# Product brief: long-range FPV quadcopter, 10 inch

**Who needs it**
- Experienced pilots who carry a camera or relay payload far out, fly by live analog video and repair their own aircraft.
- It ships ready to fly, less battery and propellers.

**Goals**
- Payload 2 kg, carried with a 5.6 Ah battery of about 0.85 kg, up to 50 mm wide.
- Total thrust at least twice the laden weight.
- Laden hover of at least 8 minutes.
- Camera view adjustable from level to at least 25° up.

**Limits**
- Mass without battery and propellers: 1.2 kg at most.
- With propellers and video antenna off, it fits a 400 × 400 × 120 mm case.
- The structure takes 40 N of lift at any rotor without yielding.
- Dry weather; landings on grass and gravel.

**Must mate with**
- 10 inch propellers, 5 mm bore, M5 nut, hubs 5 to 8 mm thick.
- Six-cell packs, 21 to 25.2 V, with XT60 plugs.
- 5.8 GHz analog goggles, SMA video antennas and 915 MHz radio control.
- Common replacement modules: boards on a 30.5 mm square, 19 mm cameras.

**Repair**
- A broken arm is changed in the field with hand tools and tape, without soldering.
- Settings load by USB-C without opening the aircraft.
- Mechanical crash spares stay available for five years, whatever motor suppliers discontinue.

**Volume and cost**
- 400 aircraft a year.
- Parts and assembly: €650 each.
- Processes and suppliers are open.

## Design

**What the brief asks in numbers**

The empty aircraft comes to about 1.0 kg. With payload, pack and about 0.1 kg of propellers it flies at 3.95 kg, or 39 N: 9.8 N a rotor in hover. The structural case is 40 N at one rotor. The top deck carries (2 + 0.85) × 9.81 = 28 N.

**Design decisions**

1. **Rotor spacing: 326 mm across, 274 mm fore and aft.** The fore-and-aft spacing leaves 274 − 254 = 20 mm between tips. A 274 mm square would be more compact, but its propellers would reach within 137 − 127 = 10 mm of the centreline, over a body 20.5 mm wide on each side. At 326 mm the tips stay 36 mm from the centreline. A 50 mm pack then stands between the discs with 11 mm on each side. The case would allow up to 400 − 37 = 363 mm.

2. **Four separate arms, not a one-piece frame.** A single plate has fewer joints, but one crash scraps it. Here each arm slides between a 3 mm bottom plate and a 2 mm clamp plate, against a cross-shaped centre key. Two M3 bolts hold it in press nuts. The motor can stay on its leads while the arm is changed.

3. **Aluminium 7075-T6 for arms, plates and key.** Carbon laminate would save roughly 120 g, but it costs several times as much per area. The 1.2 kg limit has room for metal, so the cost aim decides. Pockets in the undersides recover about 60 g. They also make the arms handed: two plain, two mirrored.

4. **Arms 13.5 mm wide and 6 mm thick.** The pockets leave a 1 mm top skin and two 2.5 mm walls, with I = 132 mm⁴. At the inner pocket end, 140 mm from the motor, stress is 40 × 140 × 3.55 / 132 = 150 MPa, against about 500 MPa yield. The motor should rise about 5 mm, and the arm should ring near 38 Hz. Both are estimates to test.

5. **A 30 mm bay.** The 12.5 mm video transmitter sits on the bottom plate, with the 12.5 mm capacitor lengthwise above it. That leaves 2.8 mm between them and 2.1 mm under the top plate. The two control boards stack on one set of screws over the hub. Boards side by side would need a second set of screws and fill the front bay.

6. **Own motor metalwork round bought stators.** A complete bought motor means less machining, and may well cost less. It also ties bells and shafts to one supplier's model. I machine base, bell, flux ring and shaft, and buy stators, magnets and 685 bearings. This serves the five-year spares target and leaves a cost risk.

7. **Printed PA12 for nose, cheeks, tail and skids.** These are five shapes. At an assumed €4,000 a mould, moulding adds 5 × 4,000 / 400 = €50 an aircraft in the first year. Powder printing needs no tool and allows snap cradles and sleeves.

**Rotor drive**

- The 900 rpm/V winding gives 0.0106 N m/A: 0.35 N m lasting at 33 A and 0.6 N m peak at 58 A.
- At 14,000 rpm the peak is 0.6 × 1,466 = 880 W. At 65% rotor efficiency that lifts (0.65 × 880 × √(2 × 1.225 × 0.0507))^⅔ = 34 N.
- Hover needs about 0.6 × 9.8 / 34 = 0.17 N m, half the lasting torque.
- The battery limit of 180 A leaves 45 A a motor. The windings carry at least that: 34 × 0.0106 × 45 / 0.6 = 27 N each, 108 N in all.
- Lift passes from the shaft through its end screw and washer to the lower bearing, then to a shoulder in the base. An O-ring preloads both bearings.
- The steel flux ring is 37.3 mm outside with a 1.65 mm wall. Fourteen teeth on the bell space the magnets and key the ring.

**Holding the load and the camera**

- Two straps weave through slots in the 2 mm top plate. A strap at 100 N pulls a rail with both runs: 200 × 22 / 12 = 367 N mm on a 3 × 2 mm section, or 183 MPa.
- The camera pivots between the cheeks on one M2 screw a side. Wave washers keep the friction. The nose stops it at level and at 30° up.

**Power, wires and antennas**

- In laden hover each rotor takes 9.8^1.5 / (0.65 × 0.352) = 134 W, so the battery gives about 4 × 134 W / 0.8 / 22.2 V = 30 A. The XT60 socket and 12 AWG leads bear 60 A.
- Each motor has three 18 AWG leads, taped along its arm, to a 65 A channel.
- The flight controller supplies 9 V to the video transmitter and 5 V to camera, receiver, satellite module and beeper.
- The receiver hangs under the tail deck. Snap cradles keep its two dipoles from turning into the rear propellers.

**Making**

- **Plates and arms:** routed from 2, 3 and 6 mm sheet, then black anodised. Plate window corners of 1.1 mm radius admit a 2 mm cutter.
- **Centre key:** milled and tapped.
- **Standoffs:** turned from 6061-T6.
- **Motor base and bell:** turned and milled from 7075-T6.
- **Flux ring:** turned from S355 tube.
- **Shaft:** turned from 420 stainless, hardened and ground.
- **Prints:** sintered upright where standoff bores must be round.
- **Flight controller:** a six-layer FR4 board.
- **Bought:** speed controller, radio and camera modules, antennas, connectors, straps and fasteners.

**Assembly and service**

1. Screw the key to the bottom plate. Add the clamp plate with its press nuts, stack screws and short standoffs.
2. Slide in and bolt the arms. Fit long standoffs and video transmitter.
3. Build and balance the rotors; fit motors and skids.
4. Fit the speed controller and capacitor, solder the motor leads and tape them down.
5. Wire the tail on the bench and drop it over the rear standoffs. Fit the battery socket and solder its leads.
6. Add the flight controller, then the cheeks with camera and beeper. Plug every signal lead into the flight controller.
7. Close the top plate. Fit nose, video antenna and straps.

To change an arm, cut its tape, remove four motor screws and two arm bolts, and slide it out. A slot in its root clears the stack screw's head.

**Check against the brief**

- **Payload, 2 kg:** with 2.8 × 28 = 78 N midway between standoffs 73 mm apart, the deck sees 78 × 73 / 4 / (34.6 × 2² / 6) = 62 MPa, and the strap rail 183 MPa, against about 500; flight to be tested. Pack and payload share two straps. With a 100 mm overlap, the fitted 330 mm pair leaves 230 mm round the load: enough for a stack 50 mm wide and 65 mm high, which is little more than the pack. A second pair, 600 mm long, must therefore come in the box; it isn't in the model yet. The brief gives no payload size; I assume up to 100 × 100 mm in section on a pack 50 mm high, which takes 2 × (100 + 150) + 100 = 600 mm. The flat deck between nose and socket is 148 mm long, which limits the pack's length; the buyer must still confirm this and the payload's size.
- **Thrust, twice laden weight:** 108 / 39 = 2.8 estimated, for seconds only, as socket and leads bear 60 A lasting; to be tested. The flight controller must then cut back to 60 A (so far it has only the 180 A limit), which still lifts about 39 × (60 / 30)^⅔ = 62 N; the socket's heating in a test before release sets the time, and must also show that 60 A can last in the closed shroud, as that is the socket's full rating.
- **Hover, 8 minutes:** 5.6 Ah × 0.8 / (30 + 0.7) A = 8.8 minutes estimated, electronics included. On assumed efficiencies that doesn't show it; to be tested, and if it falls short, a more efficient propeller must be chosen.
- **40 N at a rotor:** met by calculation, 150 MPa at the arm's weakest section. With all four rotors at 40 N, the bottom plate's waist, taken alone, sees 2 × 40 × 137 / (53.6 × 3² / 6) = 136 MPa. This load exceeds the 34 N I expect from the motor.
- **Mass, 1.2 kg:** met at about 1.0 kg by estimate. My own starting budget of 880 g is exceeded by about 14%, mostly through the metal frame.
- **Case:** met, about 363 × 320 × 94 mm with the 330 mm strap loops standing; longer straps must be laid flat.
- **Camera, level to 25°:** met, 0 to 30°.
- **Interfaces:** met. On an 8 mm hub the M5 nut ends at 31 + 8 + 6.8 = 45.8 mm, below the 5 mm shaft's tip at 46.5 mm. Boards sit on 30.5 mm, the camera between cheeks 19.2 mm apart; XT60, SMA and 915 MHz parts are standard.
- **Arm change without soldering:** no solder joint is touched; to be tested, as arm and key are both 6 mm thick and the arm may slide out stiffly; the key's tolerance must keep it thicker than the arms.
- **USB-C without opening:** met, narrowly; the port faces left at the body's edge, and a plug 6.5 mm thick clears the motor leads below it by 0.5 mm.
- **Dry grass and gravel:** to be tested. The motors are open and only the bearings are shielded. Skid soles meet the ground, but so do the bolt heads under the body, so the soles must become taller.
- **Five-year spares:** met for the machined and printed parts; stators and magnets still depend on suppliers. A five-year stock of both is therefore bought with each year's build. At an assumed one motor in ten broken a year, 400 aircraft need 1,600 × 0.1 × 5 = 800 stators and 800 × 14 = 11,200 magnets. The stock ties up money, and more crashes than assumed would empty it early.
- **€650 at 400 a year:** not costed; supplier quotes must settle it before release. Sheet metal, printing without moulds and standard fasteners serve it; own motor metalwork, the stock of stators and magnets, and the adapter and second straps in the box work against it.
- **Other weak spots:** there is no fuse. A short after a repair could set the pack alight, so a current-limiting adapter with XT60 ends comes with the aircraft, for the first plug-in after each repair; it has still to be added to the model. It holds the current to 2 A; the electronics take 0.7 A. The arms' 38 Hz corresponds to 2,280 rpm, which the rotors cross on every start; their idle speed must be set well above it.

design.py (build123d, millimetres) builds the pieces and their assembly, and ends with product, the parts list, where each made piece names the folder of its shop programs. Part 1 of 2:

FILE: design.py
"""Long-range FPV quadcopter, 10 inch, as it is delivered: no battery, propellers not yet fitted. The nose points to -Y, its left side to +X."""
import math

from build123d import *


# Full thrust, 40 N a motor, bends an arm to 150 MPa at the end of its pockets and lifts the motor 5 mm; with its motor it rings at 38 Hz.
# A strap pulled to 100 N bends the rail beside its slot to 185 MPa. The alloy yields at 500.
MOTOR_X, MOTOR_Y = 163, 137  # 426 diagonal
ARM_ANGLE = 37.5  # from the sideways axis
BOTTOM_T, ARM_T, CLAMP_T, TOP_T = 3, 6, 2, 2
BAY_H = 30
Z_BOTTOM = 1.65  # the height of its bolts' heads
Z_ARM = Z_BOTTOM + BOTTOM_T
Z_CLAMP = Z_ARM + ARM_T
Z_DECK = Z_CLAMP + CLAMP_T
Z_TOP = Z_ARM + BAY_H
Z_ROOF = Z_TOP + TOP_T
BODY_W, BODY_L, BODY_R = 41, 227, 4.5
POST_X, POST_MID_Y, POST_END_Y = 16, 36.5, 109
POST_D, POST_THREAD, POST_DRILLED, POST_CHAMFER = 5, 7.5, 9.5, 0.3
POST_LONG, POST_SHORT = BAY_H, Z_TOP - Z_DECK
M2_HOLE, M25_HOLE, M3_HOLE, M3_TAP_DRILL = 2.2, 2.7, 3.2, 2.5
SINK_D = 6.7  # ISO 10642 M3 head
BOLT_X, BOLT_Y = 28, (22, 36.5)
PRESS_NUT_HOLE = 4.2
HUB_X, HUB_Y, HUB_R = 32, 40.5, 3.5  # the wide middle of both lower plates
WAIST_X, WAIST_Y, WAIST_SLOPE = 25.5, 12.5, 8
BOTTOM_WAIST_X, SHOULDER_Y, SHOULDER_R = 30, 45, 6
DIAMOND_L, DIAMOND_W, DIAMOND_Y = 15, 10, (-65, -45)
WINDOW_R = 1.1
STACK_PITCH, SMALL_PITCH, SPARE_Y = 30.5, 20, 71  # the two usual board patterns
HEAD_ROOM = 6.5  # round the stack screws' heads
SLOT_X, SLOT_W, SLOT_L, STRAP_Y = 15.9, 3.2, 22, 20.5
WEDGE_W, WEDGE_Y, WEDGE_R = 16, 83, 4
PRINT_PLAY, PRINT_HOLE = 0.3, 0.2  # beside a printed face; added to a printed hole
NOTCH_W, NOTCH_Y = 12, -96  # way for the satellite lead and the camera's stop
POCKET_R, BOTTOM_POCKET_DEEP = 2.5, 1.8  # pockets in the undersides lighten the metal frame by 60 g
BOTTOM_POCKETS = [(-12.5, -76, 10, 56), (12.5, -76, 10, 56), (0, -89.5, 11, 29), (0, 75, 14, 58)]  # x, y, width, length

ARM_W = 13.5
ARM_FLARE = [(40.5, 34.5, 20), (30.5, 19.5, 20), (27.5, 12.5, 10)]  # inner edge toward the root: x, y, radius
ARM_POCKETS, ARM_POCKETS_AT, ARM_POCKET_W, ARM_POCKET_DEEP, ARM_RIB = 4, (24, 140), 8.5, 5, 2  # the root and the pad stay solid
KEY_W, KEY_X, KEY_Y, KEY_CORE, KEY_PLAY, KEY_SCREW_R = 5, 20, 20, 8, 0.05, 5
PAD_NECK, PAD_LOBE, PAD_WAIST, PAD_TIP = 17, (7.3, 11.8), 9.2, 23.5
PAD_BORE, PAD_WINDOW = 8.5, [(9, -5.8), (20.5, 0), (9, 5.8)]
EYE_AT, EYE_OUT, EYE_R, EYE_HOLE = (49.5, 70), 7, 4, 3
SKID_T, SKID_FLOOR, SKID_HORN, SKID_END = 2.6, 2, (5.5, 11.3), (10, 7.5)
SOLE_T, SOLE_RADII, SPACER_D, SPACER_BOSS = Z_ARM, (9, 7.5), 4.5, 7  # the sole reaches the floor, 1 below the screws' heads
TAPE_W, TAPE_T, TAPE_AT = 19, 0.3, (33.5, 91, 147.5)

# ---- Motor, 3115, 900 rpm/V. Heights from the arm's upper face
FOOT_CIRCLE, LUG_W, LUG_H, FOOT_R, FOOT_FILLET = 19, 5.5, 4.5, 7.5, 2.5  # four M3 on a 19 mm circle
TUBE_D, TUBE_TOP, TUBE_BORE = 13.5, 25, 9.8
BEARING_D, BEARING_BORE, BEARING_W, RACE_D, BEAD_D = 11, 5, 5, (6.9, 7.3), 1  # 685
BEARING_Z, BEARING_SEAT = (1, TUBE_TOP - BEARING_W), BEARING_D - 0.015  # N7
STATOR_D, STATOR_H, STATOR_Z, TEETH = 31, 15, 9, 12
YOKE_R, TOOTH_W, SHOE_T, SHOE_ANGLE = 8.7, 2.2, 1, 24
COIL_R, COIL_T, COIL_TURNS = (8.9, 14.3), 1.2, 6
AIR_GAP, MAGNETS, MAGNET_ANGLE, GLUE = 0.25, 14, 20, 0.03
BELL_D, RING_Z, SEAM_Z = 37.3, 8.3, 25.7
RING_BORE = 34  # the ring's wall carries the magnets' flux at about 1.7 T
BELL_FLOOR, BELL_SKIRT_BORE, BELL_BORE = 26.7, 32, 5.5
COMB_W, COMB_H = 1.45, 2  # the bell's teeth set each magnet to 0.07, and key the ring to the bell
RIM_Z, RIM_EDGE, KNEE, SEAT_D, SEAT_Z = 27.8, 0.5, (10, 29), 11, 31
SPOKES, WINDOW_RADII, WINDOW_APEX, WINDOW_ANGLE, WINDOW_CORNER = 5, (5, 15.7), 0.7, 57, 1.3
SHAFT_D, SHAFT_TOP, SHAFT_THREAD_Z, COLLAR_D = 5, 46.5, 35, 6.8  # 5 mm propeller seat, M5
SHAFT_TAPPED, SHAFT_DRILLED, SHAFT_PIP = 5.5, 7.5, (2, 3)
SHAFT_PRESS, RING_PRESS, LEAD_IN = 0.03, 0.05, 0.3  # the shaft's fit holds about 4 N m; the ring's 2, and the glued magnets against the teeth 20 more
JOURNAL_D, SHAFT_END = SHAFT_D - 0.01, BEARING_Z[0]  # a push fit: with the end screw out, the rotor lifts from its bearings
CORD_D, CORD_SQUEEZE = 1, 0.2  # an O-ring under the shaft's collar preloads both bearings with about 20 N
COLLAR_Z = TUBE_TOP + CORD_D - CORD_SQUEEZE
NUT_Z = 41  # parked at the tip; it runs down the thread to clamp a hub 5 to 8 thick
NUT_INSERT_D, NUT_INSERT = 6.4, (5, 6.3)
LEAD_D, SLEEVE_AT, SLEEVE_Z = 2.3, (10, 24), 4.2  # 18 AWG silicone leads
ROTOR_TURN = (27, 50, 10, 8)

ROOF_H = BAY_H + TOP_T
CHEEK_IN, CHEEK_OUT, SLEEVE_BORE = 9.6, 13.5, 5.5
NOSE_H, EAR_T, EAR_BLEND, HEAD_RELIEF = 42, 4, 2, 6.6
RAMP = [(-78.5, ROOF_H + 0.8), (-91.5, NOSE_H)]
SHOULDER_H, CHEEK_STEP = 39, -BODY_L / 2 - PRINT_PLAY
CHEEK = [(-138.5, -1, 0), (-140, 8, 8), (-134, 30.5, 7), (CHEEK_STEP, SHOULDER_H, 0), (CHEEK_STEP, BAY_H, 0),
         (RAMP[0][0], BAY_H, 0), (-86.5, 0, 0), (-114, 0, 0), (-117, -1, 0)]  # y, z, radius
BLEND_FRONT, BLEND_REAR, BLEND_R = -118, -101.5, 8
HOOD = [(-112, NOSE_H), (-129, 32.3), (-129, 29.5), (-114, 33)]
HOOD_SLIT = 1.2
GPS_W, GPS_Y, GPS_PATCH_H, GPS_BOARD_H = 18, -101.5, 4, 3
CAMERA_Y, CAMERA_H, CAMERA_TILT, CAMERA_MOST = -115.5, 16, 10, 30
CAMERA_W, CAMERA_BODY, LENS_D, LENS_FRONT = 19, (-3, 7), 14.6, 18  # 19 mm micro camera, M2 side threads
BEEPER_Y, BEEPER_TILT, BEEPER_H, BEEPER_BODY = -92, 14, 18, (-5, 8.5)  # the unit that the rear side screws hold
SIDE_SEAT_X, SIDE_BORE, SIDE_WASHER_T, SIDE_TAPPED = 11.2, 5.3, 0.5, 4.5

TAIL_WALL_X, TAIL_WALL_Y, TAIL_DECK_T, TAIL_BLEND = 11.5, 97, 3, 3
SHROUD_W, SHROUD = 30, [(61, BAY_H), (61, BAY_H - 1), (67, 17), (81, 17), (TAIL_WALL_Y, BAY_H - 1), (TAIL_WALL_Y, BAY_H)]
SHROUD_WALL = 3
MAST_Y, MAST_H, MAST_ANGLE = 121.6, 29.4, 41
FACE_UP, FACE_DOWN, WEDGE_DEEP, MAST_WALL = 16.5, 5.5, 16.5, 3
SMA_D, SMA_HOLE, SMA_AF, SMA_ROOM, SMA_END = 6.35, 6.5, 8, 12, 14  # SMA, 1/4-36
SOCKET_Y, SOCKET_L, SOCKET_W, SOCKET_SCREWS, SOCKET_PINS = 74, 15.8, 8.2, 21, 7.2  # XT60E-M
SOCKET_FLANGE, SOCKET_H, SOCKET_CUP = (27, 4), 11, 4.5
BATTERY_LEAD_D, BOOT_WALL, BOOT_L, BOOT_AT, BOOT_TURN = 4.2, 0.6, 8, 13.8, 20  # 12 AWG; the leads leave the cups forward and outward
DIPOLE_L, STEM_D, STEM_L, DIPOLE_HUB = 150, 4, 8, [(3.5, 2.4), (7, 1.5)]
CRADLE_L, CRADLE_JAW, CRADLE_LIP, CRADLE_DEEP = 11, 1.6, 1.25, 6  # each soft hub snaps 0.35 behind two lips; 3 N at a tip bends a jaw to under 25 MPa
LEVEL_DIPOLE, DIPOLE_BAR = (115.5, 11), (108.5, 113, 7, 22)  # y, z; the bar that holds it
SLANT_DIPOLE, SLANT_STEM, SLANT_TURN = (117.7, 38.6), 49, 53

# ---- Electrics
NUT_H, DAMPER_SHORT, DAMPER_LONG, BOARD_T, BOARD_HOLE = 2.4, 1.5, 3.5, 1.6, 4  # the dampers as squeezed; a USB plug passes over the motor leads
STACK_SCREW = 20
Z_ESC = Z_DECK + NUT_H + DAMPER_SHORT
Z_FC = Z_ESC + BOARD_T + 2 * DAMPER_LONG
ESC_W, ESC_L, ESC_WING, ESC_PAD_Y, BATTERY_PAD = 38, 42, (44, 25), (2.1, 6.3, 10.5), (6.5, 24)
FC_W, FC_R, PORT_Y = 39, 3, 18.8
PLUG_H, PLUG_DEEP, PLUG_OUT, WIRE_D = 2.9, 4.25, 1.5, 0.9  # JST SH, 1 mm pitch
FC_PORTS = {"gps": (6, -5, -1, 1), "camera": (4, 5, -1, 1), "receiver": (4, 0, 1, 1),
            "esc": (8, -4, -1, -1), "beeper": (3, 6.5, -1, -1), "video": (5, 0, 1, -1)}  # pins, x, front or rear, under or on the board; only the two that are alike in supply share a size
USB_Y, USB_OUT = -5.5, 0.5
CAP_D, CAP_L, CAP_Y, CAP_Z = 12.5, 21, 36, Z_ARM + 21.6  # 2.1 under the top plate, 2.8 over the transmitter
LEG_D, LEG_X, LEG_WALL = 0.8, (2.5, 3.6), 0.22  # at the can, on the pad; its sleeve
TIE_Y, TIE_W, TIE_T, TIE_HEAD = 52, 2.5, 1, (5, 4.7, 3.6)
VTX_W, VTX_L, VTX_H, VTX_Y = 30, 31, 12.5, 59.5  # its fins lie along the wind, and nothing lies on them
MMCX_D, MMCX_L = 2.4, 2.5
RX_W, RX_L, RX_H, RX_Y, FOAM_T = 14, 22, 3.3, 90.5, 1  # under the tail's deck, clear of the transmitter's heat
RX_SOCKET, UFL_D, UFL_H = (4, 7), 2.6, 2
SLACK_Y, SLACK_R = -60, 6.5  # the satellite lead's spare loop
STRAP_W, STRAP_T, BUCKLE_WIRE = 20, 1.6, 2
SEAM_IN, SEAM_W, SEAM_DEEP = 2.5, 0.6, 0.4
STRAP_EYE, STRAP_BAR, STRAP_TIP = (-31.5, -1.1), (-34.8, 6.4), (44, 36)  # x, z from the top plate's underside
STRAP_WAY = [(-18.2, 1, 2.1), (-13.9, 1.4, -2.1), (0, -36, -40.9), (13.9, 1.4, -2.1), (18.2, 1, 2.1), (22.5, 10, 11.1),
             (5, 27.5, 29), (-32.5, 11, -7), (5, 27.5, -30.7)]  # the bends that it runs round: x, z, radius (+ anticlockwise)

CORNERS = [(-1, -1), (-1, 1), (1, 1), (1, -1)]  # front right, rear right, rear left, front left
BASE = (Align.CENTER, Align.CENTER, Align.MIN)
HANG = (Align.CENTER, Align.CENTER, Align.MAX)


def four(x, y, about_y=0):
    return [(sx * x, about_y + sy * y) for sx, sy in CORNERS]


def polar(r, angle):
    return r * math.cos(math.radians(angle)), r * math.sin(math.radians(angle))


BOLTS = [p for y in BOLT_Y for p in four(BOLT_X, y)]
MID_POSTS, END_POSTS = four(POST_X, POST_MID_Y), four(POST_X, POST_END_Y)
STACK = four(STACK_PITCH / 2, STACK_PITCH / 2)
FOOT_HOLES = [polar(FOOT_CIRCLE / 2, 45 + 90 * k) for k in range(4)]
VTX_SCREWS = four(SMALL_PITCH / 2, SMALL_PITCH / 2, VTX_Y)
KEY_SCREWS = [polar(KEY_SCREW_R, angle) for angle in (0, 180, 90, 270)]  # two from below, two from above
SOCKET_HOLES = [(s * SOCKET_SCREWS / 2, SOCKET_Y) for s in (-1, 1)]
MAST = Plane((0, MAST_Y, MAST_H), x_dir=(-1, 0, 0), z_dir=(0, *polar(1, MAST_ANGLE)))  # its Y runs up the wedge's face
SLANT = Plane((0, *SLANT_DIPOLE), x_dir=(-1, 0, 0), z_dir=(0, *polar(1, SLANT_STEM))).location * Rot(0, 0, -SLANT_TURN)
LEVEL = Plane((0, *LEVEL_DIPOLE), x_dir=(-1, 0, 0), z_dir=(0, 1, 0)).location


def outline(corners):
    """A face through corners (x, y, radius); radius 0 leaves a corner sharp."""
    with BuildSketch(mode=Mode.PRIVATE) as face:
        with BuildLine():
            FilletPolyline([c[:2] for c in corners], radius=[c[2] for c in corners], close=True)
        make_face()
    flat = face.sketch.face()
    return flat if flat.normal_at().Z > 0 else -flat


def all_round(quarter):
    """The corners of one quarter, from the X axis to the Y axis, mirrored into the other three."""
    half = quarter + [(-x, y, r) for x, y, r in reversed(quarter)]
    return half + [(x, -y, r) for x, y, r in reversed(half)]


def diamond(length, width, y=0):
    return outline([(width / 2, y, WINDOW_R), (0, y + length / 2, WINDOW_R), (-width / 2, y, WINDOW_R), (0, y - length / 2, WINDOW_R)])


def turned(profile):
    """A solid of revolution about Z, from its half section (r, z)."""
    with BuildPart(mode=Mode.PRIVATE) as solid:
        with BuildSketch(Plane.XZ):
            Polygon(*profile, align=None)
        revolve(axis=Axis.Z)
    return solid.part


def tangent(a, b):
    """Where a line leaves bend a and meets bend b, each (x, y, signed radius)."""
    way = math.atan2(b[1] - a[1], b[0] - a[0]) - math.asin((b[2] - a[2]) / math.dist(a[:2], b[:2]))
    return [(x + r * math.sin(way), y - r * math.cos(way)) for x, y, r in (a, b)]


def band(bends, left, right):
    """The side view of a strap that runs round bends, between two offsets from its middle."""
    with BuildSketch(mode=Mode.PRIVATE) as face:
        with BuildLine():
            ends = []
            for shift in (left, right):
                runs = [tangent(*[(x, y, r + shift) for x, y, r in pair]) for pair in zip(bends, bends[1:])]
                for run, following in zip(runs, runs[1:] + [None]):
                    straight = Line(*run)
                    if following:
                        TangentArc(run[1], following[0], tangent=straight % 1)
                ends.append((runs[0][0], runs[-1][1]))
            for pair in zip(*ends):
                Line(*pair)
        make_face()
    flat = face.sketch.face()
    return flat if flat.normal_at().Z > 0 else -flat


# ---- Frame

def on_arm(x, y):
    """A place in the frame's rear left quarter, in the arm's coordinates: motor at the origin, root toward -X."""
    p = Vector(x - MOTOR_X, y - MOTOR_Y).rotate(Axis.Z, -ARM_ANGLE)
    return p.X, p.Y


ARM_BOLTS = [on_arm(BOLT_X, y) for y in BOLT_Y]
ARM_HEAD_ROOM = on_arm(STACK_PITCH / 2, STACK_PITCH / 2)
EYES = [(-at, -EYE_OUT) for at in EYE_AT]


def make_arm():
    edge, seat = ARM_W / 2, KEY_W / 2 + KEY_PLAY
    heel = MOTOR_Y - (MOTOR_X - seat) * math.tan(math.radians(ARM_ANGLE)) + edge / math.cos(math.radians(ARM_ANGLE))
    pad = [(-PAD_NECK, edge, 10), (-PAD_LOBE[0], PAD_LOBE[1], 4), (0, PAD_WAIST, 6), (*PAD_LOBE, 4)]
    root = [(seat, heel, 2), (seat, KEY_CORE + KEY_PLAY, 2.5), (KEY_CORE + KEY_PLAY, seat, 2.5), (KEY_X + 1, seat, 2), *ARM_FLARE[:0:-1]]
    with BuildPart() as arm:
        with BuildSketch() as plan:
            add(outline([(PAD_TIP, 0, 3.5), *pad[::-1], *[(*on_arm(x, y), r) for x, y, r in root],
                         (on_arm(*ARM_FLARE[0][:2])[0], -edge, ARM_FLARE[0][2]), *[(x, -y, r) for x, y, r in pad]]))
            with Locations(*EYES):
                Circle(EYE_R)
            fillet([v for v in plan.vertices() if any(math.dist((v.X, v.Y), eye) < EYE_R + 0.1 and v.Y > eye[1] + 0.1 for eye in EYES)], 2)
            add(outline([(*p, 1.7) for p in PAD_WINDOW]), mode=Mode.SUBTRACT)
            with Locations((ARM_HEAD_ROOM[0] - KEY_X / 2, ARM_HEAD_ROOM[1])):  # with its two bolts out, the arm slides off the stack screw's head
                SlotCenterToCenter(KEY_X, HEAD_ROOM, mode=Mode.SUBTRACT)
            fillet([v for v in plan.vertices() if v.X < ARM_HEAD_ROOM[0] - 1 and abs(abs(v.Y - ARM_HEAD_ROOM[1]) - HEAD_ROOM / 2) < 0.01], 0.5)
        extrude(amount=ARM_T)
        for places, d in ((FOOT_HOLES + ARM_BOLTS, M3_HOLE), (EYES, EYE_HOLE), ([(0, 0)], PAD_BORE)):
            with Locations(*places):
                Hole(d / 2)
        pitch = (ARM_POCKETS_AT[1] - ARM_POCKETS_AT[0] + ARM_RIB) / ARM_POCKETS
        with BuildSketch():
            with Locations((-sum(ARM_POCKETS_AT) / 2, 0)):
                with GridLocations(pitch, 0, ARM_POCKETS, 1):
                    RectangleRounded(pitch - ARM_RIB, ARM_POCKET_W, POCKET_R)
        extrude(amount=ARM_POCKET_DEEP, mode=Mode.SUBTRACT)
    return arm.part


def make_mirrored_arm():
    with BuildPart() as arm:
        add(make_arm())
        mirror(about=Plane.XZ, mode=Mode.REPLACE)
    return arm.part


def make_centre_key():
    half = KEY_W / 2
    with BuildPart() as key:  # screwed between the two plates, it leaves four sockets that the arm roots slide into
        with BuildSketch():
            add(outline(all_round([(KEY_X, half, 1), (KEY_CORE, half, 2), (half, KEY_CORE, 2), (half, KEY_Y, 1)])))
        extrude(amount=ARM_T)
        with Locations(*KEY_SCREWS):
            Hole(3 / 2)  # M3
    return key.part


BOTTOM_HOLES = {M3_HOLE: BOLTS + KEY_SCREWS + END_POSTS + four(STACK_PITCH / 2, STACK_PITCH / 2, SPARE_Y) + STACK + MID_POSTS,  # the last eight let a key in to the clamp plate's screws
                M2_HOLE: VTX_SCREWS + four(SMALL_PITCH / 2, SMALL_PITCH / 2, SPARE_Y)}
CLAMP_HOLES = {M3_HOLE: MID_POSTS + STACK + KEY_SCREWS, PRESS_NUT_HOLE: BOLTS}
TOP_HOLES = {M3_HOLE: MID_POSTS + END_POSTS, M25_HOLE: SOCKET_HOLES}


def make_bottom_plate():
    with BuildPart() as plate:
        with BuildSketch():
            add(outline(all_round([(BOTTOM_WAIST_X, WAIST_Y, 10), (HUB_X, WAIST_Y + WAIST_SLOPE, 10), (HUB_X, HUB_Y, HUB_R),
                                   (BODY_W / 2, SHOULDER_Y, SHOULDER_R), (BODY_W / 2, BODY_L / 2, BODY_R)])))
            for y in DIAMOND_Y:
                add(diamond(DIAMOND_L, DIAMOND_W, y), mode=Mode.SUBTRACT)
        extrude(amount=BOTTOM_T)
        for d, places in BOTTOM_HOLES.items():
            with Locations(*places):
                Hole(d / 2)
        with BuildSketch():
            for x, y, width, length in BOTTOM_POCKETS:
                with Locations((x, y)):
                    RectangleRounded(width, length, POCKET_R)
        extrude(amount=BOTTOM_POCKET_DEEP, mode=Mode.SUBTRACT)
    return plate.part


def make_clamp_plate():
    with BuildPart() as plate:
        with BuildSketch():
            add(outline(all_round([(WAIST_X, WAIST_Y, 5), (HUB_X, WAIST_Y + WAIST_SLOPE, 4), (HUB_X, HUB_Y, HUB_R)])))
        extrude(amount=CLAMP_T)
        for d, places in CLAMP_HOLES.items():
            with Locations(*places):
                Hole(d / 2)
    return plate.part


def socket_face(play=0, y=0):
    """The XT60 housing's section, with the bevelled end that keys its polarity."""
    x, w = SOCKET_L / 2 + play, SOCKET_W / 2 + play
    return outline([(-x, y - w, WINDOW_R), (x - 2.6, y - w, WINDOW_R), (x, y - w + 2.6, WINDOW_R), (x, y + w - 2.6, WINDOW_R), (x - 2.6, y + w, WINDOW_R), (-x, y + w, WINDOW_R)])


def make_top_plate():
    x, y, slot = BODY_W / 2, BODY_L / 2, WEDGE_W / 2 + PRINT_PLAY
    side = [(NOTCH_W / 2, NOTCH_Y, 3), (NOTCH_W / 2, -y, 1), (x, -y, BODY_R), (x, y, BODY_R), (slot, y, 2), (slot, WEDGE_Y - PRINT_PLAY, WEDGE_R)]
    with BuildPart() as plate:
        with BuildSketch():
            add(outline(side + [(-a, b, r) for a, b, r in reversed(side)]))
            add(socket_face(0.15, SOCKET_Y), mode=Mode.SUBTRACT)
            with Locations(*four(SLOT_X, STRAP_Y)):
                RectangleRounded(SLOT_W, SLOT_L, WINDOW_R, mode=Mode.SUBTRACT)
        extrude(amount=TOP_T)
        for d, places in TOP_HOLES.items():
            with Locations(*places):
                Hole(d / 2)
        with Locations(*[(*p, TOP_T) for p in MID_POSTS]):
            CounterSinkHole(M3_HOLE / 2, SINK_D / 2, counter_sink_angle=90)
    return plate.part


def make_standoff(length):
    with BuildPart() as post:
        Cylinder(POST_D / 2, length, align=BASE)
        chamfer(post.edges().filter_by(GeomType.CIRCLE), POST_CHAMFER)
        for end in (Plane.XY.offset(length), Plane(z_dir=(0, 0, -1), origin=(0, 0, 0))):
            with Locations(end):
                Cylinder(M3_TAP_DRILL / 2, POST_DRILLED, align=HANG, mode=Mode.SUBTRACT)
                Cylinder(3 / 2, POST_THREAD, align=HANG, mode=Mode.SUBTRACT)  # M3
    return post.part


def make_long_standoff():
    return make_standoff(POST_LONG)


def make_short_standoff():
    return make_standoff(POST_SHORT)


def make_motor_skid():
    with BuildPart() as skid:  # the arm lies on z = 0
        with BuildSketch():
            add(outline([(x, y, r) for sx in (1, -1) for x, y, r in ((sx * SKID_END[0], -sx * SKID_END[1], 1), (sx * SKID_END[0], sx * SKID_END[1], 1),
                        (sx * SKID_HORN[0], sx * SKID_HORN[1], 0.3), (0, sx * PAD_WAIST, 8), (-sx * SKID_HORN[0], sx * SKID_HORN[1], 0.3))]))
            with Locations(*FOOT_HOLES):
                Circle(SPACER_BOSS / 2)
        extrude(amount=-SKID_T)
        with Locations((0, 0, -SKID_T)):
            Cone(SOLE_RADII[1], SOLE_RADII[0], SOLE_T - SKID_T, align=HANG)
        Hole(PAD_BORE / 2)
        with Locations(*FOOT_HOLES):  # each screw clamps a steel sleeve, not the plastic
            Hole((SPACER_D + PRINT_HOLE) / 2)
        with BuildSketch(Plane.XY.offset(-SKID_FLOOR)):  # the screws' heads lie sunk
            with PolarLocations(FOOT_CIRCLE, 4, 45):
                SlotCenterToCenter(FOOT_CIRCLE, HEAD_ROOM)
        extrude(amount=-SOLE_T, mode=Mode.SUBTRACT)
    return skid.part


def make_tape_wrap():
    with BuildPart() as tape:
        with BuildSketch(Plane.YZ):
            for grow, mode in ((TAPE_T, Mode.ADD), (0, Mode.SUBTRACT)):
                x, crown = ARM_W / 2 + grow, 1.5 * LEAD_D + grow / 2
                side = [(x, -grow, grow), (x, ARM_T + grow / 2, grow), (crown, ARM_T + LEAD_D + 0.1 + grow, 1 + grow)]
                add(outline(side + [(-a, b, r) for a, b, r in reversed(side)]), mode=mode)
        extrude(amount=TAPE_W / 2, both=True)
    return tape.part


# ---- Motor

def foot_face():
    with BuildSketch(mode=Mode.PRIVATE) as foot:
        Circle(FOOT_R + 0.5)
        for angle in (45, -45):
            SlotCenterToCenter(FOOT_CIRCLE, LUG_W, rotation=angle)
        fillet([v for v in foot.vertices() if abs(math.hypot(v.X, v.Y) - FOOT_R - 0.5) < 0.01 and abs(v.Y) > 0.1], FOOT_FILLET)
    return foot.sketch.face()


def make_motor_base():
    seat, shoulder, c = BEARING_SEAT / 2, TUBE_BORE / 2, LEAD_IN
    with BuildPart() as base:
        add(turned([(0, 0), (FOOT_R, 0), (FOOT_R, STATOR_Z), (TUBE_D / 2, STATOR_Z), (TUBE_D / 2, TUBE_TOP - c), (TUBE_D / 2 - c, TUBE_TOP), (0, TUBE_TOP)]))
        extrude(foot_face(), amount=LUG_H)
        add(turned([(0, 0), (seat + c, 0), (seat, c), (seat, BEARING_Z[0] + BEARING_W), (shoulder, BEARING_Z[0] + BEARING_W), (shoulder, BEARING_Z[1]),
                    (seat, BEARING_Z[1]), (seat, TUBE_TOP - c), (seat + c, TUBE_TOP), (0, TUBE_TOP)]), mode=Mode.SUBTRACT)
        with Locations(*FOOT_HOLES):
            Hole(3 / 2)  # M3
    return base.part


def sector(inner, outer, angle):
    with BuildSketch(mode=Mode.PRIVATE) as face:
        with BuildLine():
            arcs = [CenterArc((0, 0), r, -angle / 2, angle) for r in (inner, outer)]
            for end in (0, 1):
                Line(arcs[0] @ end, arcs[1] @ end)
        make_face()
    flat = face.sketch.face()
    return flat if flat.normal_at().Z > 0 else -flat


def make_stator_core():
    r = STATOR_D / 2
    with BuildPart() as core:
        with BuildSketch(Plane.XY.offset(STATOR_Z)):
            Circle(YOKE_R)
            with PolarLocations(0, TEETH, 15):
                Rectangle(r - SHOE_T / 2, TOOTH_W, align=(Align.MIN, Align.CENTER))
                add(sector(r - SHOE_T, r, SHOE_ANGLE))
            Circle(TUBE_D / 2 + GLUE, mode=Mode.SUBTRACT)
        extrude(amount=STATOR_H)
    return core.part


def make_stator_winding():
    pitch, middle = (COIL_R[1] - COIL_R[0]) / COIL_TURNS, STATOR_Z + STATOR_H / 2
    with BuildPart() as coil:
        for k in range(2 * COIL_TURNS - 1):  # the outer layer's turns, and the furrows between them
            start, thick, furrow = (k // 2 + 0.75 * (k % 2)) * pitch, pitch * (0.25 if k % 2 else 0.75), 0.6 * (k % 2)
            with BuildSketch(Plane.YZ.offset(COIL_R[0] + start)):
                with Locations((0, middle)):
                    SlotCenterToCenter(STATOR_H, TOOTH_W + 2 * COIL_T - furrow, rotation=90)
                    Rectangle(TOOTH_W, STATOR_H, mode=Mode.SUBTRACT)
            extrude(amount=thick)
    with BuildPart() as winding:
        with PolarLocations(0, TEETH, 15):
            add(coil.part)
        add(turned([(10.8, STATOR_Z - 3), (12.4, STATOR_Z - 3), (12.4, STATOR_Z - 1.5), (10.8, STATOR_Z - 1.5)]))  # the links from coil to coil
    return winding.part


def make_lead_sleeve():
    with BuildPart() as sleeve:
        for back, z in ((SLEEVE_AT[0], SLEEVE_Z), (sum(SLEEVE_AT) / 2, SLEEVE_Z), (SLEEVE_AT[1], LEAD_D / 2 + 0.25)):
            with BuildSketch(Plane.YZ.offset(-back)):
                with Locations((0, z)):
                    SlotCenterToCenter(2 * LEAD_D, LEAD_D + 0.5)
        loft(ruled=True)
        with Locations((-SLEEVE_AT[0] - 2, 0, STATOR_Z - 3)):
            Box(3.5, 4.2, 2, align=HANG)  # the splices to the winding
    return sleeve.part


def bell_window():
    inner, outer = WINDOW_RADII
    slope = math.tan(math.radians(WINDOW_ANGLE / 2))
    with BuildSketch(mode=Mode.PRIVATE) as window:
        Polygon(*[(x, side * (x - WINDOW_APEX) * slope) for x, side in ((inner, 1), (inner, -1), (2 * outer, -1), (2 * outer, 1))], align=None)
        Circle(outer, mode=Mode.INTERSECT)
        fillet([v for v in window.vertices() if abs(v.Y) > 1], WINDOW_CORNER)
    return window.sketch.face()


def make_bell():
    r, spigot, bore, z, c = BELL_D / 2, (RING_BORE + RING_PRESS) / 2, BELL_BORE / 2, STATOR_Z + STATOR_H - COMB_H, LEAD_IN
    with BuildPart() as bell:
        add(turned([(bore, BELL_FLOOR), (BELL_SKIRT_BORE / 2, BELL_FLOOR), (BELL_SKIRT_BORE / 2, z), (spigot - c, z), (spigot, z + c), (spigot, SEAM_Z),
                    (r, SEAM_Z), (r, RIM_Z - RIM_EDGE), (r - RIM_EDGE, RIM_Z), KNEE, (SEAT_D / 2, SEAT_Z), (bore, SEAT_Z)]))
        with BuildSketch(Plane.XY.offset(BELL_FLOOR)):
            with PolarLocations(0, SPOKES, 180 / SPOKES):
                add(bell_window())
        extrude(amount=SEAT_Z - BELL_FLOOR, mode=Mode.SUBTRACT)
        with BuildSketch(Plane.XY.offset(z)):  # a seat for each magnet
            Circle(r)
            with PolarLocations(spigot, MAGNETS, 180 / MAGNETS):
                Rectangle(r / 2, COMB_W, mode=Mode.SUBTRACT)
        extrude(amount=COMB_H, mode=Mode.SUBTRACT)
    return bell.part


def make_balancing_putty():
    with BuildPart() as putty:  # about this much; the balancing machine gives amount and place
        with BuildSketch(Plane.XY.offset(BELL_FLOOR)):
            add(sector(BELL_SKIRT_BORE / 2 - 1, BELL_SKIRT_BORE / 2 - GLUE, 10))
        extrude(amount=-2)
    return putty.part


def make_flux_ring():
    r, bore, c = BELL_D / 2, RING_BORE / 2, LEAD_IN
    with BuildPart() as ring:
        add(turned([(bore, RING_Z), (r, RING_Z), (r, SEAM_Z - c), (r - c, SEAM_Z), (bore + c, SEAM_Z), (bore, SEAM_Z - c)]))
    return ring.part


def make_magnet():
    with BuildPart() as magnet:
        with BuildSketch(Plane.XY.offset(STATOR_Z)):
            add(sector(STATOR_D / 2 + AIR_GAP, RING_BORE / 2 - GLUE, MAGNET_ANGLE))
        extrude(amount=STATOR_H)
    return magnet.part


def make_motor_shaft():
    r, journal, seat, z, c = SHAFT_D / 2, JOURNAL_D / 2, (BELL_BORE + SHAFT_PRESS) / 2, SHAFT_END, LEAD_IN
    with BuildPart() as shaft:
        add(turned([(0, z), (journal - c, z), (journal, z + c), (journal, COLLAR_Z), (COLLAR_D / 2, COLLAR_Z), (COLLAR_D / 2, BELL_FLOOR), (seat, BELL_FLOOR),
                    (seat, SEAT_Z - 2 * c), (r, SEAT_Z - c), (r, SHAFT_TOP - 2 * c), (r - 2 * c, SHAFT_TOP), (0, SHAFT_TOP)]))
        with Locations((0, 0, z)):  # for the end screw
            Cylinder(M3_TAP_DRILL / 2, SHAFT_DRILLED, align=BASE, mode=Mode.SUBTRACT)
            Cylinder(3 / 2, SHAFT_TAPPED, align=BASE, mode=Mode.SUBTRACT)
        with Locations((0, 0, SHAFT_TOP)):
            Cylinder(SHAFT_PIP[0] / 2, SHAFT_PIP[1], align=HANG, mode=Mode.SUBTRACT)
    return shaft.part


# ---- Nose and tail, each about the middle of the bay's floor

def make_left_cheek():
    rim = POST_X + BODY_R
    with BuildPart() as cheek:
        with BuildSketch(Plane.XY.offset(CHEEK[0][1])):  # it swells round its standoff
            add(outline([(CHEEK_IN, -BODY_L, 0), (CHEEK_OUT, -BODY_L, 0), (CHEEK_OUT, BLEND_FRONT, BLEND_R), (rim, -POST_END_Y - 2.5, BODY_R),
                         (rim, -POST_END_Y + 2.5, BODY_R), (CHEEK_OUT, BLEND_REAR, BLEND_R), (CHEEK_OUT, 0, 0), (CHEEK_IN, 0, 0)]))
        extrude(amount=2 * NOSE_H)
        with BuildSketch(Plane.YZ):
            add(outline(CHEEK))
        extrude(amount=rim + 1, mode=Mode.INTERSECT)
        with BuildSketch(Plane.XZ):  # its shoulder falls toward the nose's ear
            Polygon((CHEEK_OUT, SHOULDER_H + 0.5), (rim, ROOF_H + EAR_T - 1), (rim, NOSE_H), (CHEEK_OUT, NOSE_H), align=None)
        extrude(amount=BODY_L, mode=Mode.SUBTRACT)
        with Locations((POST_X, -POST_END_Y)):
            Cylinder(SLEEVE_BORE / 2, BAY_H, align=BASE, mode=Mode.SUBTRACT)
        with Locations(Plane.YZ.offset(rim)):
            with Locations((CAMERA_Y, CAMERA_H), (BEEPER_Y, CAMERA_H)):
                CounterBoreHole((M2_HOLE + PRINT_HOLE) / 2, SIDE_BORE / 2, rim - SIDE_SEAT_X, rim)
    return cheek.part


def make_right_cheek():
    with BuildPart() as cheek:
        add(make_left_cheek())
        mirror(about=Plane.YZ, mode=Mode.REPLACE)
    return cheek.part


def make_nose():
    rim, front, rear, ear = POST_X + BODY_R, -BODY_L / 2, RAMP[0][0], -POST_END_Y + BODY_R
    with BuildPart() as nose:
        with BuildSketch(Plane.YZ):  # the roof that holds the satellite module, and the hood over the lens
            Polygon(*HOOD, (front, ROOF_H), (rear, ROOF_H), *RAMP, align=None)
        extrude(amount=CHEEK_OUT)
        with Locations((CHEEK_IN - PRINT_PLAY, front, 0)):  # the hood lies between the cheeks
            Box(rim, BODY_L, NOSE_H, align=(Align.MIN, Align.MAX, Align.MIN), mode=Mode.SUBTRACT)
        with BuildSketch(Plane.XY.offset(ROOF_H)):  # an ear on each front standoff
            add(outline([(CHEEK_IN, front, 0), (rim, front, BODY_R - 0.1), (rim, ear, BODY_R - 0.1), (CHEEK_OUT, ear, EAR_BLEND),
                         (CHEEK_OUT, ear + 2 * EAR_BLEND, 0), (CHEEK_IN, ear + 2 * EAR_BLEND, 0)]))
        extrude(amount=EAR_T)
        with Locations((POST_X, -POST_END_Y, ROOF_H + EAR_T)):
            Hole((M3_HOLE + PRINT_HOLE) / 2)
            Cylinder(HEAD_RELIEF / 2, NOSE_H, align=BASE, mode=Mode.SUBTRACT)
        mirror(about=Plane.YZ)
        with Locations((0, GPS_Y, NOSE_H)):
            Box(GPS_W + 2 * PRINT_PLAY, GPS_W + 2 * PRINT_PLAY, GPS_PATCH_H + GPS_BOARD_H, align=HANG, mode=Mode.SUBTRACT)
            Box(NOTCH_W - 3, 8, NOSE_H - ROOF_H, align=HANG, mode=Mode.SUBTRACT)  # way for its plug
        with Locations((0, HOOD[1][0], HOOD[2][1])):
            Box(HOOD_SLIT, GPS_Y - GPS_W / 2 - HOOD[1][0], NOSE_H, align=(Align.CENTER, Align.MIN, Align.MIN), mode=Mode.SUBTRACT)
        with Locations((0, CAMERA_Y + CAMERA_BODY[1], ROOF_H)):  # stops the camera when it is level
            Box(NOTCH_W - 3, 3.5, ROOF_H - CAMERA_H - CAMERA_W / 2, align=(Align.CENTER, Align.MAX, Align.MAX))
        with BuildPart(Pos(0, CAMERA_Y, CAMERA_H) * Rot(90 - CAMERA_MOST, 0, 0), mode=Mode.SUBTRACT):  # the lens stops in this scallop
            Cylinder(LENS_D / 2, 2 * LENS_FRONT, align=BASE)
            Cylinder(math.hypot(LENS_FRONT, LENS_D / 2) + 0.1, LENS_D + 1, rotation=(0, 90, 0), mode=Mode.INTERSECT)
    return nose.part


def on_mast(up, out):
    """A place (y, z), from the SMA socket up the wedge's face and out along the antenna."""
    p = MAST.from_local_coords((0, up, out))
    return p.Y, p.Z


def make_tail():
    rim, end, half, deck, inside = POST_X + BODY_R, BODY_L / 2, WEDGE_W / 2, BAY_H - TAIL_DECK_T, SHROUD_W - 2 * SHROUD_WALL
    with BuildPart() as tail:
        with BuildSketch():  # the wedge's plan, and under the top plate its blend into the sleeve
            add(outline([(0, WEDGE_Y, 0), (half, WEDGE_Y, WEDGE_R), (half, 2 * end, 0), (0, 2 * end, 0)]))
        extrude(amount=2 * ROOF_H)
        with BuildSketch():
            add(outline([(0, end - 1, 0), (POST_X, end - 1, 0), (POST_X, end, 0), (half, end, TAIL_BLEND), (half, 2 * end, 0), (0, 2 * end, 0)]))
        extrude(amount=BAY_H)
        with BuildSketch(Plane.YZ):  # the wedge that carries the antennas
            Polygon((WEDGE_Y, deck), (RX_Y + RX_L / 2 + 0.5, deck), on_mast(-FACE_DOWN, -WEDGE_DEEP), on_mast(-FACE_DOWN, 0),
                    on_mast(FACE_UP, 0), (WEDGE_Y, ROOF_H), align=None)
        extrude(amount=rim, mode=Mode.INTERSECT)
        with BuildSketch():  # a sleeve on each rear standoff
            add(outline([(half, TAIL_WALL_Y, 0), (TAIL_WALL_X, TAIL_WALL_Y, 0), (TAIL_WALL_X, POST_END_Y - BODY_R, 2), (rim, POST_END_Y - BODY_R, BODY_R - 0.5), (rim, end, BODY_R), (half, end, 0)]))
        extrude(amount=BAY_H)
        with BuildSketch(Plane.YZ):  # the shroud round the battery socket
            Polygon(*SHROUD, align=None)
        extrude(amount=SHROUD_W / 2)
        with Locations((0, WEDGE_Y, deck)):
            Box(TAIL_WALL_X, POST_END_Y - BODY_R - WEDGE_Y, TAIL_DECK_T, align=Align.MIN)
        with Locations((0, DIPOLE_BAR[0], DIPOLE_BAR[2])):
            Box(half, DIPOLE_BAR[1] - DIPOLE_BAR[0], DIPOLE_BAR[3] - DIPOLE_BAR[2], align=Align.MIN)
        with Locations((POST_X, POST_END_Y)):
            Hole(SLEEVE_BORE / 2)
        mirror(about=Plane.YZ)
        with Locations((0, TAIL_WALL_Y, deck)):  # the shroud is open below, for the receiver
            Box(inside, TAIL_WALL_Y, deck, align=(Align.CENTER, Align.MAX, Align.MAX), mode=Mode.SUBTRACT)
        with Locations((0, SOCKET_Y + SOCKET_W / 2 + PRINT_PLAY, BAY_H)):  # the socket drops in with its leads on, and rests on two ledges
            Box(inside, SOCKET_Y, BAY_H, align=(Align.CENTER, Align.MAX, Align.MAX), mode=Mode.SUBTRACT)
            Box(SOCKET_FLANGE[0] + 2 * PRINT_PLAY, SOCKET_W + 2 * PRINT_PLAY, SOCKET_FLANGE[1], align=(Align.CENTER, Align.MAX, Align.MAX), mode=Mode.SUBTRACT)
        with Locations(SLANT, LEVEL):  # a cradle keeps each dipole from turning into the propellers
            with Locations((0, 0, CRADLE_LIP)):
                Box(CRADLE_L, 2 * (DIPOLE_HUB[0][1] + CRADLE_JAW), CRADLE_DEEP, align=HANG)
            add(make_dipole(), mode=Mode.SUBTRACT)
            Cylinder((STEM_D + PRINT_HOLE) / 2, WEDGE_DEEP + STEM_L, align=HANG, mode=Mode.SUBTRACT)
        with BuildSketch(MAST.offset(-MAST_WALL)):  # keeps the SMA socket from turning
            RegularPolygon(SMA_AF / 2 + PRINT_HOLE, 6, major_radius=False)
        extrude(amount=-WEDGE_DEEP - MAST_WALL, mode=Mode.SUBTRACT)
        with Locations(MAST):
            Cylinder((SMA_HOLE + PRINT_HOLE) / 2, MAST_WALL, align=HANG, mode=Mode.SUBTRACT)
            Cylinder(SMA_ROOM / 2, SMA_END, align=BASE, mode=Mode.SUBTRACT)  # room for the nut's socket
    return tail.part


# ---- Electrics

def make_flight_controller():
    with BuildPart() as board:
        with BuildSketch():
            RectangleRounded(FC_W, FC_W, FC_R)
        extrude(amount=BOARD_T)
        with Locations(*STACK):
            Hole(BOARD_HOLE / 2)
    return board.part


def make_port(pins):
    """A JST SH side-entry socket with its keyed plug in it; the mouth is at the origin and looks to +Y."""
    with BuildPart() as port:
        Box(pins + 2, PLUG_DEEP, PLUG_H, align=(Align.CENTER, Align.MAX, Align.MIN))
        with Locations((0, 0, PLUG_H / 2)):
            Box(pins + 1, PLUG_OUT, PLUG_H - 1, align=(Align.CENTER, Align.MIN, Align.CENTER))
    return port.part


def make_usb_socket():
    with BuildPart() as shell:  # USB-C; the mouth is at the origin and looks to +Y
        with BuildSketch(Plane.XZ):
            with Locations((0, 1.6)):
                RectangleRounded(8.9, 3.2, 1.3)
        extrude(amount=7.3)
        with BuildSketch(Plane.XZ):
            with Locations((0, 1.6)):
                RectangleRounded(8.3, 2.6, 1)
                Rectangle(6.7, 0.7, mode=Mode.SUBTRACT)
        extrude(amount=6.2, mode=Mode.SUBTRACT)
    return shell.part


def make_esc_board():
    with BuildPart() as esc:
        with BuildSketch():
            RectangleRounded(ESC_W, ESC_L, 3)
            RectangleRounded(*ESC_WING, 1)
            with Locations(*[(s * BATTERY_PAD[0], BATTERY_PAD[1] - 1) for s in (-1, 1)]):
                RectangleRounded(8, 8, 1)
        extrude(amount=BOARD_T)
        with Locations(*STACK):
            Hole(BOARD_HOLE / 2)
        with Locations((0, 0, BOARD_T)):  # six switches a motor
            with GridLocations(6, 7, 4, 3):
                Box(5, 6, 1, align=BASE)
        with GridLocations(6, 7, 4, 3):
            Box(5, 6, 1, align=HANG)
        with Locations(*four(15.5, 5)):  # a processor and a gate driver for each
            Box(4, 4, 0.9, align=HANG)
        with Locations(*[(x, 16) for x in (-8, -3, 3, 8)]):
            Box(4, 4, 0.9, align=HANG)
        with Locations(Pos(FC_PORTS["esc"][1], -PORT_Y) * Rot(180, 0, 0)):
            add(make_port(FC_PORTS["esc"][0]))
    return esc.part


def make_esc_pads():
    with BuildPart() as pads:  # tinned pads
        with Locations((0, 0, BOARD_T)):
            with Locations(*[p for y in ESC_PAD_Y for p in four(ESC_WING[0] / 2 - 2.2, y)]):
                Box(4, 2.8, 1.4, align=BASE)
            with Locations(*[(s * BATTERY_PAD[0], BATTERY_PAD[1]) for s in (-1, 1)]):
                Box(7, 5, 1.2, align=BASE)
        fillet(pads.edges().group_by(Axis.Z)[-1], 0.9)
    return pads.part


def make_esc_spreader():
    with BuildPart() as spreader:
        with BuildSketch(Plane.XY.offset(BOARD_T + 1)):
            RectangleRounded(26, 22, 2)
        extrude(amount=0.8)
    return spreader.part

def make_damper():
    r, waist = 3, BOARD_HOLE / 2
    with BuildPart() as damper:  # the board's underside lies at z = 0
        add(turned([(1.5, -DAMPER_SHORT), (r - 0.4, -DAMPER_SHORT), (r, 0.4 - DAMPER_SHORT), (r, 0), (waist, 0), (waist, BOARD_T), (r, BOARD_T),
                    (r, BOARD_T + DAMPER_LONG - 0.4), (r - 0.4, BOARD_T + DAMPER_LONG), (1.5, BOARD_T + DAMPER_LONG)]))
    return damper.part


LEG_DROP, LEG_REACH = CAP_Z - Z_ESC - BOARD_T - 1.2 - LEG_D / 2, CAP_Y - BATTERY_PAD[1]
LEGS = [Pos(s * LEG_X[0], 0) * Rot(0, 0, s * math.degrees(math.atan2(LEG_X[1] - LEG_X[0], LEG_DROP))) for s in (-1, 1)]
Z_BATTERY_LEAD = Z_ROOF - BOOT_AT
BATTERY_LEAD_X = math.sqrt(((CAP_D + BATTERY_LEAD_D) / 2) ** 2 - (CAP_Z - Z_BATTERY_LEAD) ** 2)  # each lies against the can


def along_leg(outside, bore=0, share=1):
    """A round section swept along a share of a capacitor's leg, which leaves the can toward -Z and is bent toward -Y."""
    aside = math.hypot(LEG_DROP, LEG_X[1] - LEG_X[0])
    with BuildPart(mode=Mode.PRIVATE) as leg:
        with BuildLine() as way:
            FilletPolyline((0, 0, 0), (0, 0, -3), (0, -aside, 2 - LEG_REACH), (0, -aside, -1 - LEG_REACH), radius=1.5)
        with BuildSketch():
            Circle(outside / 2)
            if bore:
                Circle(bore / 2, mode=Mode.SUBTRACT)
        sweep(path=way.wire().trim(0, share))
    return leg.part


def make_capacitor():
    r = CAP_D / 2
    with BuildPart() as cap:  # lies along +Z
        add(turned([(0, 0), (r - 0.5, 0), (r, 0.5), (r, 1.8), (r - 0.5, 2.5), (r, 3.2), (r, CAP_L - 0.5), (r - 0.5, CAP_L), (0, CAP_L)]))
        with Locations(*LEGS):
            add(along_leg(LEG_D))
    return cap.part


def make_leg_sleeve():
    with BuildPart() as sleeve:
        add(along_leg(LEG_D + 2 * (GLUE + LEG_WALL), LEG_D + 2 * GLUE, 0.72))
    return sleeve.part


def make_cable_tie():
    can, left, right = (0, 0, CAP_D / 2), *[(s * BATTERY_LEAD_X, Z_BATTERY_LEAD - CAP_Z, BATTERY_LEAD_D / 2) for s in (1, -1)]
    start, end = [Vector(x, 0, z) for x, z in tangent(left, can)]
    with BuildPart() as tie:  # round the capacitor and both battery leads, which move with it on the speed controller's dampers
        with BuildSketch(Plane.XZ):
            for grow, mode in ((TIE_T, Mode.ADD), (0, Mode.SUBTRACT)):
                with BuildLine(mode=Mode.PRIVATE) as loop:
                    bends = [(x, z, r + grow) for x, z, r in (left, can, right, can, left)]
                    runs = [tangent(*pair) for pair in zip(bends, bends[1:])]
                    for run, following in zip(runs, runs[1:] + runs[:1]):
                        TangentArc(run[1], following[0], tangent=Line(*run) % 1)
                add(Face(loop.wire()), mode=mode)
        extrude(amount=TIE_W / 2, both=True)
        with Locations(Plane((start + end) / 2, x_dir=end - start, z_dir=Vector(0, 1, 0).cross(end - start))):
            Box(*TIE_HEAD, align=BASE)
    return tie.part


def make_video_transmitter():
    with BuildPart() as vtx:
        with BuildSketch():
            RectangleRounded(VTX_W, VTX_L, 1.5)
        extrude(amount=VTX_H)
        with Locations((0, 0, VTX_H)):
            with GridLocations(2.6, 0, 10, 1):
                Box(1.3, VTX_L, 4, align=HANG, mode=Mode.SUBTRACT)  # between the fins
        with Locations(*[(s * VTX_W / 2, y, VTX_H - 1) for s in (-1, 1) for y in (-9.5, -5.3, -1.1)]):
            Box(6, 2, 4.5, align=HANG, mode=Mode.SUBTRACT)  # side vents
        with Locations(*four(SMALL_PITCH / 2, SMALL_PITCH / 2)):
            Cylinder(1, 4.5, align=BASE, mode=Mode.SUBTRACT)  # M2
    return vtx.part


def make_video_plug():
    nose = (MMCX_D + 0.011) / 2  # MMCX; its spring ring is drawn as a tight nose
    with BuildPart() as plug:
        add(turned([(0, 0.2), (nose - 0.2, 0.2), (nose, 0.4), (nose, MMCX_L), (1.6, MMCX_L), (1.6, 4), (1.3, 4), (1.3, 7), (0, 7)]))
    return plug.part


def make_receiver():
    with BuildPart() as receiver:
        Box(RX_W, RX_L, RX_H, align=BASE)
        fillet(receiver.edges().filter_by(Axis.Y), 1.2)
        with Locations(*[(s * RX_SOCKET[0], RX_SOCKET[1]) for s in (-1, 1)]):  # U.FL sockets, drawn with the dipoles' plugs on them
            Cylinder(UFL_D / 2, UFL_H, align=HANG)
    return receiver.part


def make_receiver_pad():
    with BuildPart() as pad:
        Box(RX_W - 3, RX_L - 2, FOAM_T, align=BASE)
    return pad.part


def make_socket_housing():
    with BuildPart() as housing:  # its mouth is at z = 0
        extrude(socket_face(), amount=-SOCKET_H)
        with BuildSketch(Plane.XY.offset(-TOP_T)):
            RectangleRounded(SOCKET_FLANGE[0], SOCKET_W, 2)
        extrude(amount=-SOCKET_FLANGE[1])
        extrude(socket_face(-0.8), amount=-7.5, mode=Mode.SUBTRACT)
        with GridLocations(SOCKET_PINS, 0, 2, 1):
            Hole(3.5 / 2)
        with GridLocations(SOCKET_SCREWS, 0, 2, 1):
            Hole(2.5 / 2)  # M2.5
    return housing.part


def make_socket_pin():
    with BuildPart() as pin:
        add(turned([(0, -SOCKET_H - SOCKET_CUP), (2.2, -SOCKET_H - SOCKET_CUP), (2.2, -SOCKET_H), (1.75, -SOCKET_H), (1.75, -1.5), (1.2, -1), (0, -1)]))
        with Locations((0, 0, -1)):
            Box(0.4, 4, 5, align=HANG, mode=Mode.SUBTRACT)
            Box(4, 0.4, 5, align=HANG, mode=Mode.SUBTRACT)
        with Locations(Plane.XZ * Pos(0, -BOOT_AT, -1.2)):  # the cup is open to the front, and takes the lead's core
            Cylinder(2.7 / 2, SOCKET_CUP, align=BASE, mode=Mode.SUBTRACT)
    return pin.part


def make_socket_boot():
    cup, lead = 2.2 + GLUE, BATTERY_LEAD_D / 2 + GLUE
    with BuildPart() as boot:  # covers a cup and the end of its lead
        for grow, deep, mode in ((BOOT_WALL, SOCKET_CUP + 2 * BOOT_WALL, Mode.ADD), (0, SOCKET_CUP, Mode.SUBTRACT)):
            with Locations((0, 0, -SOCKET_H)):
                Cylinder(cup + grow, deep, align=HANG, mode=mode)
            with Locations(Plane.XZ * Pos(0, -BOOT_AT, 1)):
                Cylinder(lead + grow, BOOT_L - 1, align=BASE, mode=mode)
    return boot.part


def make_sma_socket():
    with BuildPart() as socket:  # the wedge's face is at z = 0
        add(turned([(0, -11), (1.6, -11), (1.6, -MAST_WALL), (SMA_D / 2, -MAST_WALL), (SMA_D / 2, 8), (0, 8)]))
        with BuildSketch(Plane.XY.offset(-MAST_WALL)):
            RegularPolygon(SMA_AF / 2, 6, major_radius=False)
        extrude(amount=-2)
    return socket.part


def make_antenna_plug():
    with BuildPart() as plug:
        with Locations((0, 0, 4)):
            add(make_nut(SMA_D, SMA_AF, 4))
        add(turned([(0, 8), (3.9, 8), (4.25, 8.4), (4.25, SMA_END - 0.4), (3.9, SMA_END), (0, SMA_END)]))
        with PolarLocations(4.25, 20):
            with Locations((0, 0, 8)):
                Box(0.4, 0.4, SMA_END - 8, rotation=(0, 0, 45), align=BASE, mode=Mode.SUBTRACT)  # knurl
    return plug.part


def make_video_antenna():
    with BuildPart() as antenna:  # boot, stalk and cap
        add(turned([(0, SMA_END), (3.4, SMA_END), (3.4, 25), (2.9, 27), (2.9, 39), (2.1, 40), (2.1, 154), (3.2, 157), (8.3, 157), (8.3, 173), (0, 173)]))
        fillet([e for e in antenna.edges().filter_by(GeomType.CIRCLE) if e.radius > 8], 3)
    return antenna.part


def make_dipole():
    end = DIPOLE_L / 2
    half = [*[(*p, 0) for p in DIPOLE_HUB], (DIPOLE_HUB[1][0], 0.9, 0), (end - 8, 0.9, 0), (end - 6, 1.7, 3), (end, 1.7, 1.5), (end, 0, 0)]
    with BuildPart() as dipole:  # along X, its stem toward -Z
        with BuildSketch():
            add(outline(half + [(-x, y, r) for x, y, r in reversed(half)]))
        revolve(axis=Axis.X)
        Cylinder(STEM_D / 2, STEM_L, align=HANG)
    return dipole.part


def make_camera():
    front, back = CAMERA_BODY
    with BuildPart() as camera:  # looks along +Z, its pivot on X
        with BuildSketch(Plane.XY.offset(-back)):
            RectangleRounded(CAMERA_W, CAMERA_W, 2)
        extrude(amount=back - front)
        r = LENS_D / 2
        add(turned([(0, -front), (7, -front), (7, 8), (6, 8), (6, 11.5), (r, 11.5), (r, LENS_FRONT - 0.6), (r - 0.6, LENS_FRONT), (5.5, LENS_FRONT), (5.5, LENS_FRONT - 1.5), (0, LENS_FRONT - 1.5)]))
        with Locations(Plane.YZ.offset(CAMERA_W / 2), Plane.ZY.offset(CAMERA_W / 2)):
            Cylinder(1, SIDE_TAPPED, align=HANG, mode=Mode.SUBTRACT)  # M2
    return camera.part


def make_lens():
    with BuildPart() as lens:
        with BuildSketch(Plane.XZ):
            with BuildLine():
                Polyline((0, LENS_FRONT - 0.2), (0, LENS_FRONT - 1.5), (5.5, LENS_FRONT - 1.5), (5.5, LENS_FRONT - 1.2))
                TangentArc((0, LENS_FRONT - 0.2), (5.5, LENS_FRONT - 1.2), tangent=(1, 0))
            make_face()
        revolve(axis=Axis.Z)
    return lens.part


def make_beeper():
    front, back = BEEPER_BODY
    with BuildPart() as beeper:  # sounds along +Z
        with BuildSketch(Plane.XY.offset(-back)):
            RectangleRounded(CAMERA_W, BEEPER_H, 1.5)
        extrude(amount=back - front)
        with Locations((0, 0, -front)):
            Hole(1, 2)
        with Locations(Plane.YZ.offset(CAMERA_W / 2), Plane.ZY.offset(CAMERA_W / 2)):
            Cylinder(1, SIDE_TAPPED, align=HANG, mode=Mode.SUBTRACT)  # M2
    return beeper.part


def make_beeper_board():
    with BuildPart() as board:
        with BuildSketch(Plane.XY.offset(-BEEPER_BODY[1])):
            RectangleRounded(CAMERA_W, BEEPER_H, 1.5)
        extrude(amount=-BOARD_T)
    return board.part


def make_gps_board():
    with BuildPart() as board:
        with BuildSketch():
            RectangleRounded(GPS_W, GPS_W, 1)
        extrude(amount=GPS_BOARD_H)
    return board.part


def make_gps_patch():
    with BuildPart() as patch:
        with BuildSketch(Plane.XY.offset(GPS_BOARD_H)):
            RectangleRounded(GPS_W, GPS_W, 1.2)
        extrude(amount=GPS_PATCH_H + 0.3)
        chamfer(patch.edges().group_by(Axis.Z)[-1], 0.3)
    return patch.part


def make_strap():
    bends, t = [(STRAP_EYE[0] + BUCKLE_WIRE, STRAP_EYE[1], 0), *STRAP_WAY, (*STRAP_TIP, 0)], STRAP_T / 2
    start, tip = tangent(*bends[-2:])
    way = Vector(tip[0] - start[0], 0, tip[1] - start[1]).normalized()
    tab = Plane(Vector(tip[0], 0, tip[1]) - way * STRAP_W / 2, x_dir=way, z_dir=way.cross(Vector(0, 1, 0)))
    with BuildPart() as strap:
        with BuildSketch(Plane.XZ):
            add(band(bends, -t, t))
            with Locations(STRAP_EYE):  # sewn round the buckle
                Circle(BUCKLE_WIRE / 2 + STRAP_T)
                Circle(BUCKLE_WIRE / 2, mode=Mode.SUBTRACT)
        extrude(amount=STRAP_W / 2, both=True)
        with BuildSketch(tab):  # the round tab
            Rectangle(STRAP_W / 2 + 1, STRAP_W + 2, align=(Align.MIN, Align.CENTER))
            Circle(STRAP_W / 2 + 0.1, mode=Mode.SUBTRACT)
        extrude(amount=t + 0.1, both=True, mode=Mode.SUBTRACT)
        seam = [(*tangent(*STRAP_WAY[:2])[0], 0), *STRAP_WAY[1:], (tab.origin.X, tab.origin.Z, 0)]
        for side in (-1, 1):  # the stitched seam runs along both edges of the smooth face, and round the tab
            with BuildSketch(Plane.XZ.offset(side * (STRAP_W / 2 - SEAM_IN))):
                add(band(seam, -t - 0.1, SEAM_DEEP - t))
            extrude(amount=SEAM_W / 2, both=True, mode=Mode.SUBTRACT)
        with BuildSketch(tab.offset(t - SEAM_DEEP)):
            add(sector((STRAP_W - SEAM_W) / 2 - SEAM_IN, (STRAP_W + SEAM_W) / 2 - SEAM_IN, 180))
        extrude(amount=t, mode=Mode.SUBTRACT)
    return strap.part


def make_buckle():
    span = Vector(STRAP_BAR[0] - STRAP_EYE[0], 0, STRAP_BAR[1] - STRAP_EYE[1])
    with BuildPart() as buckle:
        with BuildSketch(Plane(Vector(STRAP_EYE[0], 0, STRAP_EYE[1]) + span / 2, x_dir=span, z_dir=span.cross(Vector(0, 1, 0))), mode=Mode.PRIVATE) as ring:
            RectangleRounded(span.length, STRAP_W + 5, 2.4)
        with BuildSketch(Plane.XZ):
            with Locations(STRAP_EYE):
                Circle(BUCKLE_WIRE / 2)
        sweep(path=ring.sketch.wire())
    return buckle.part
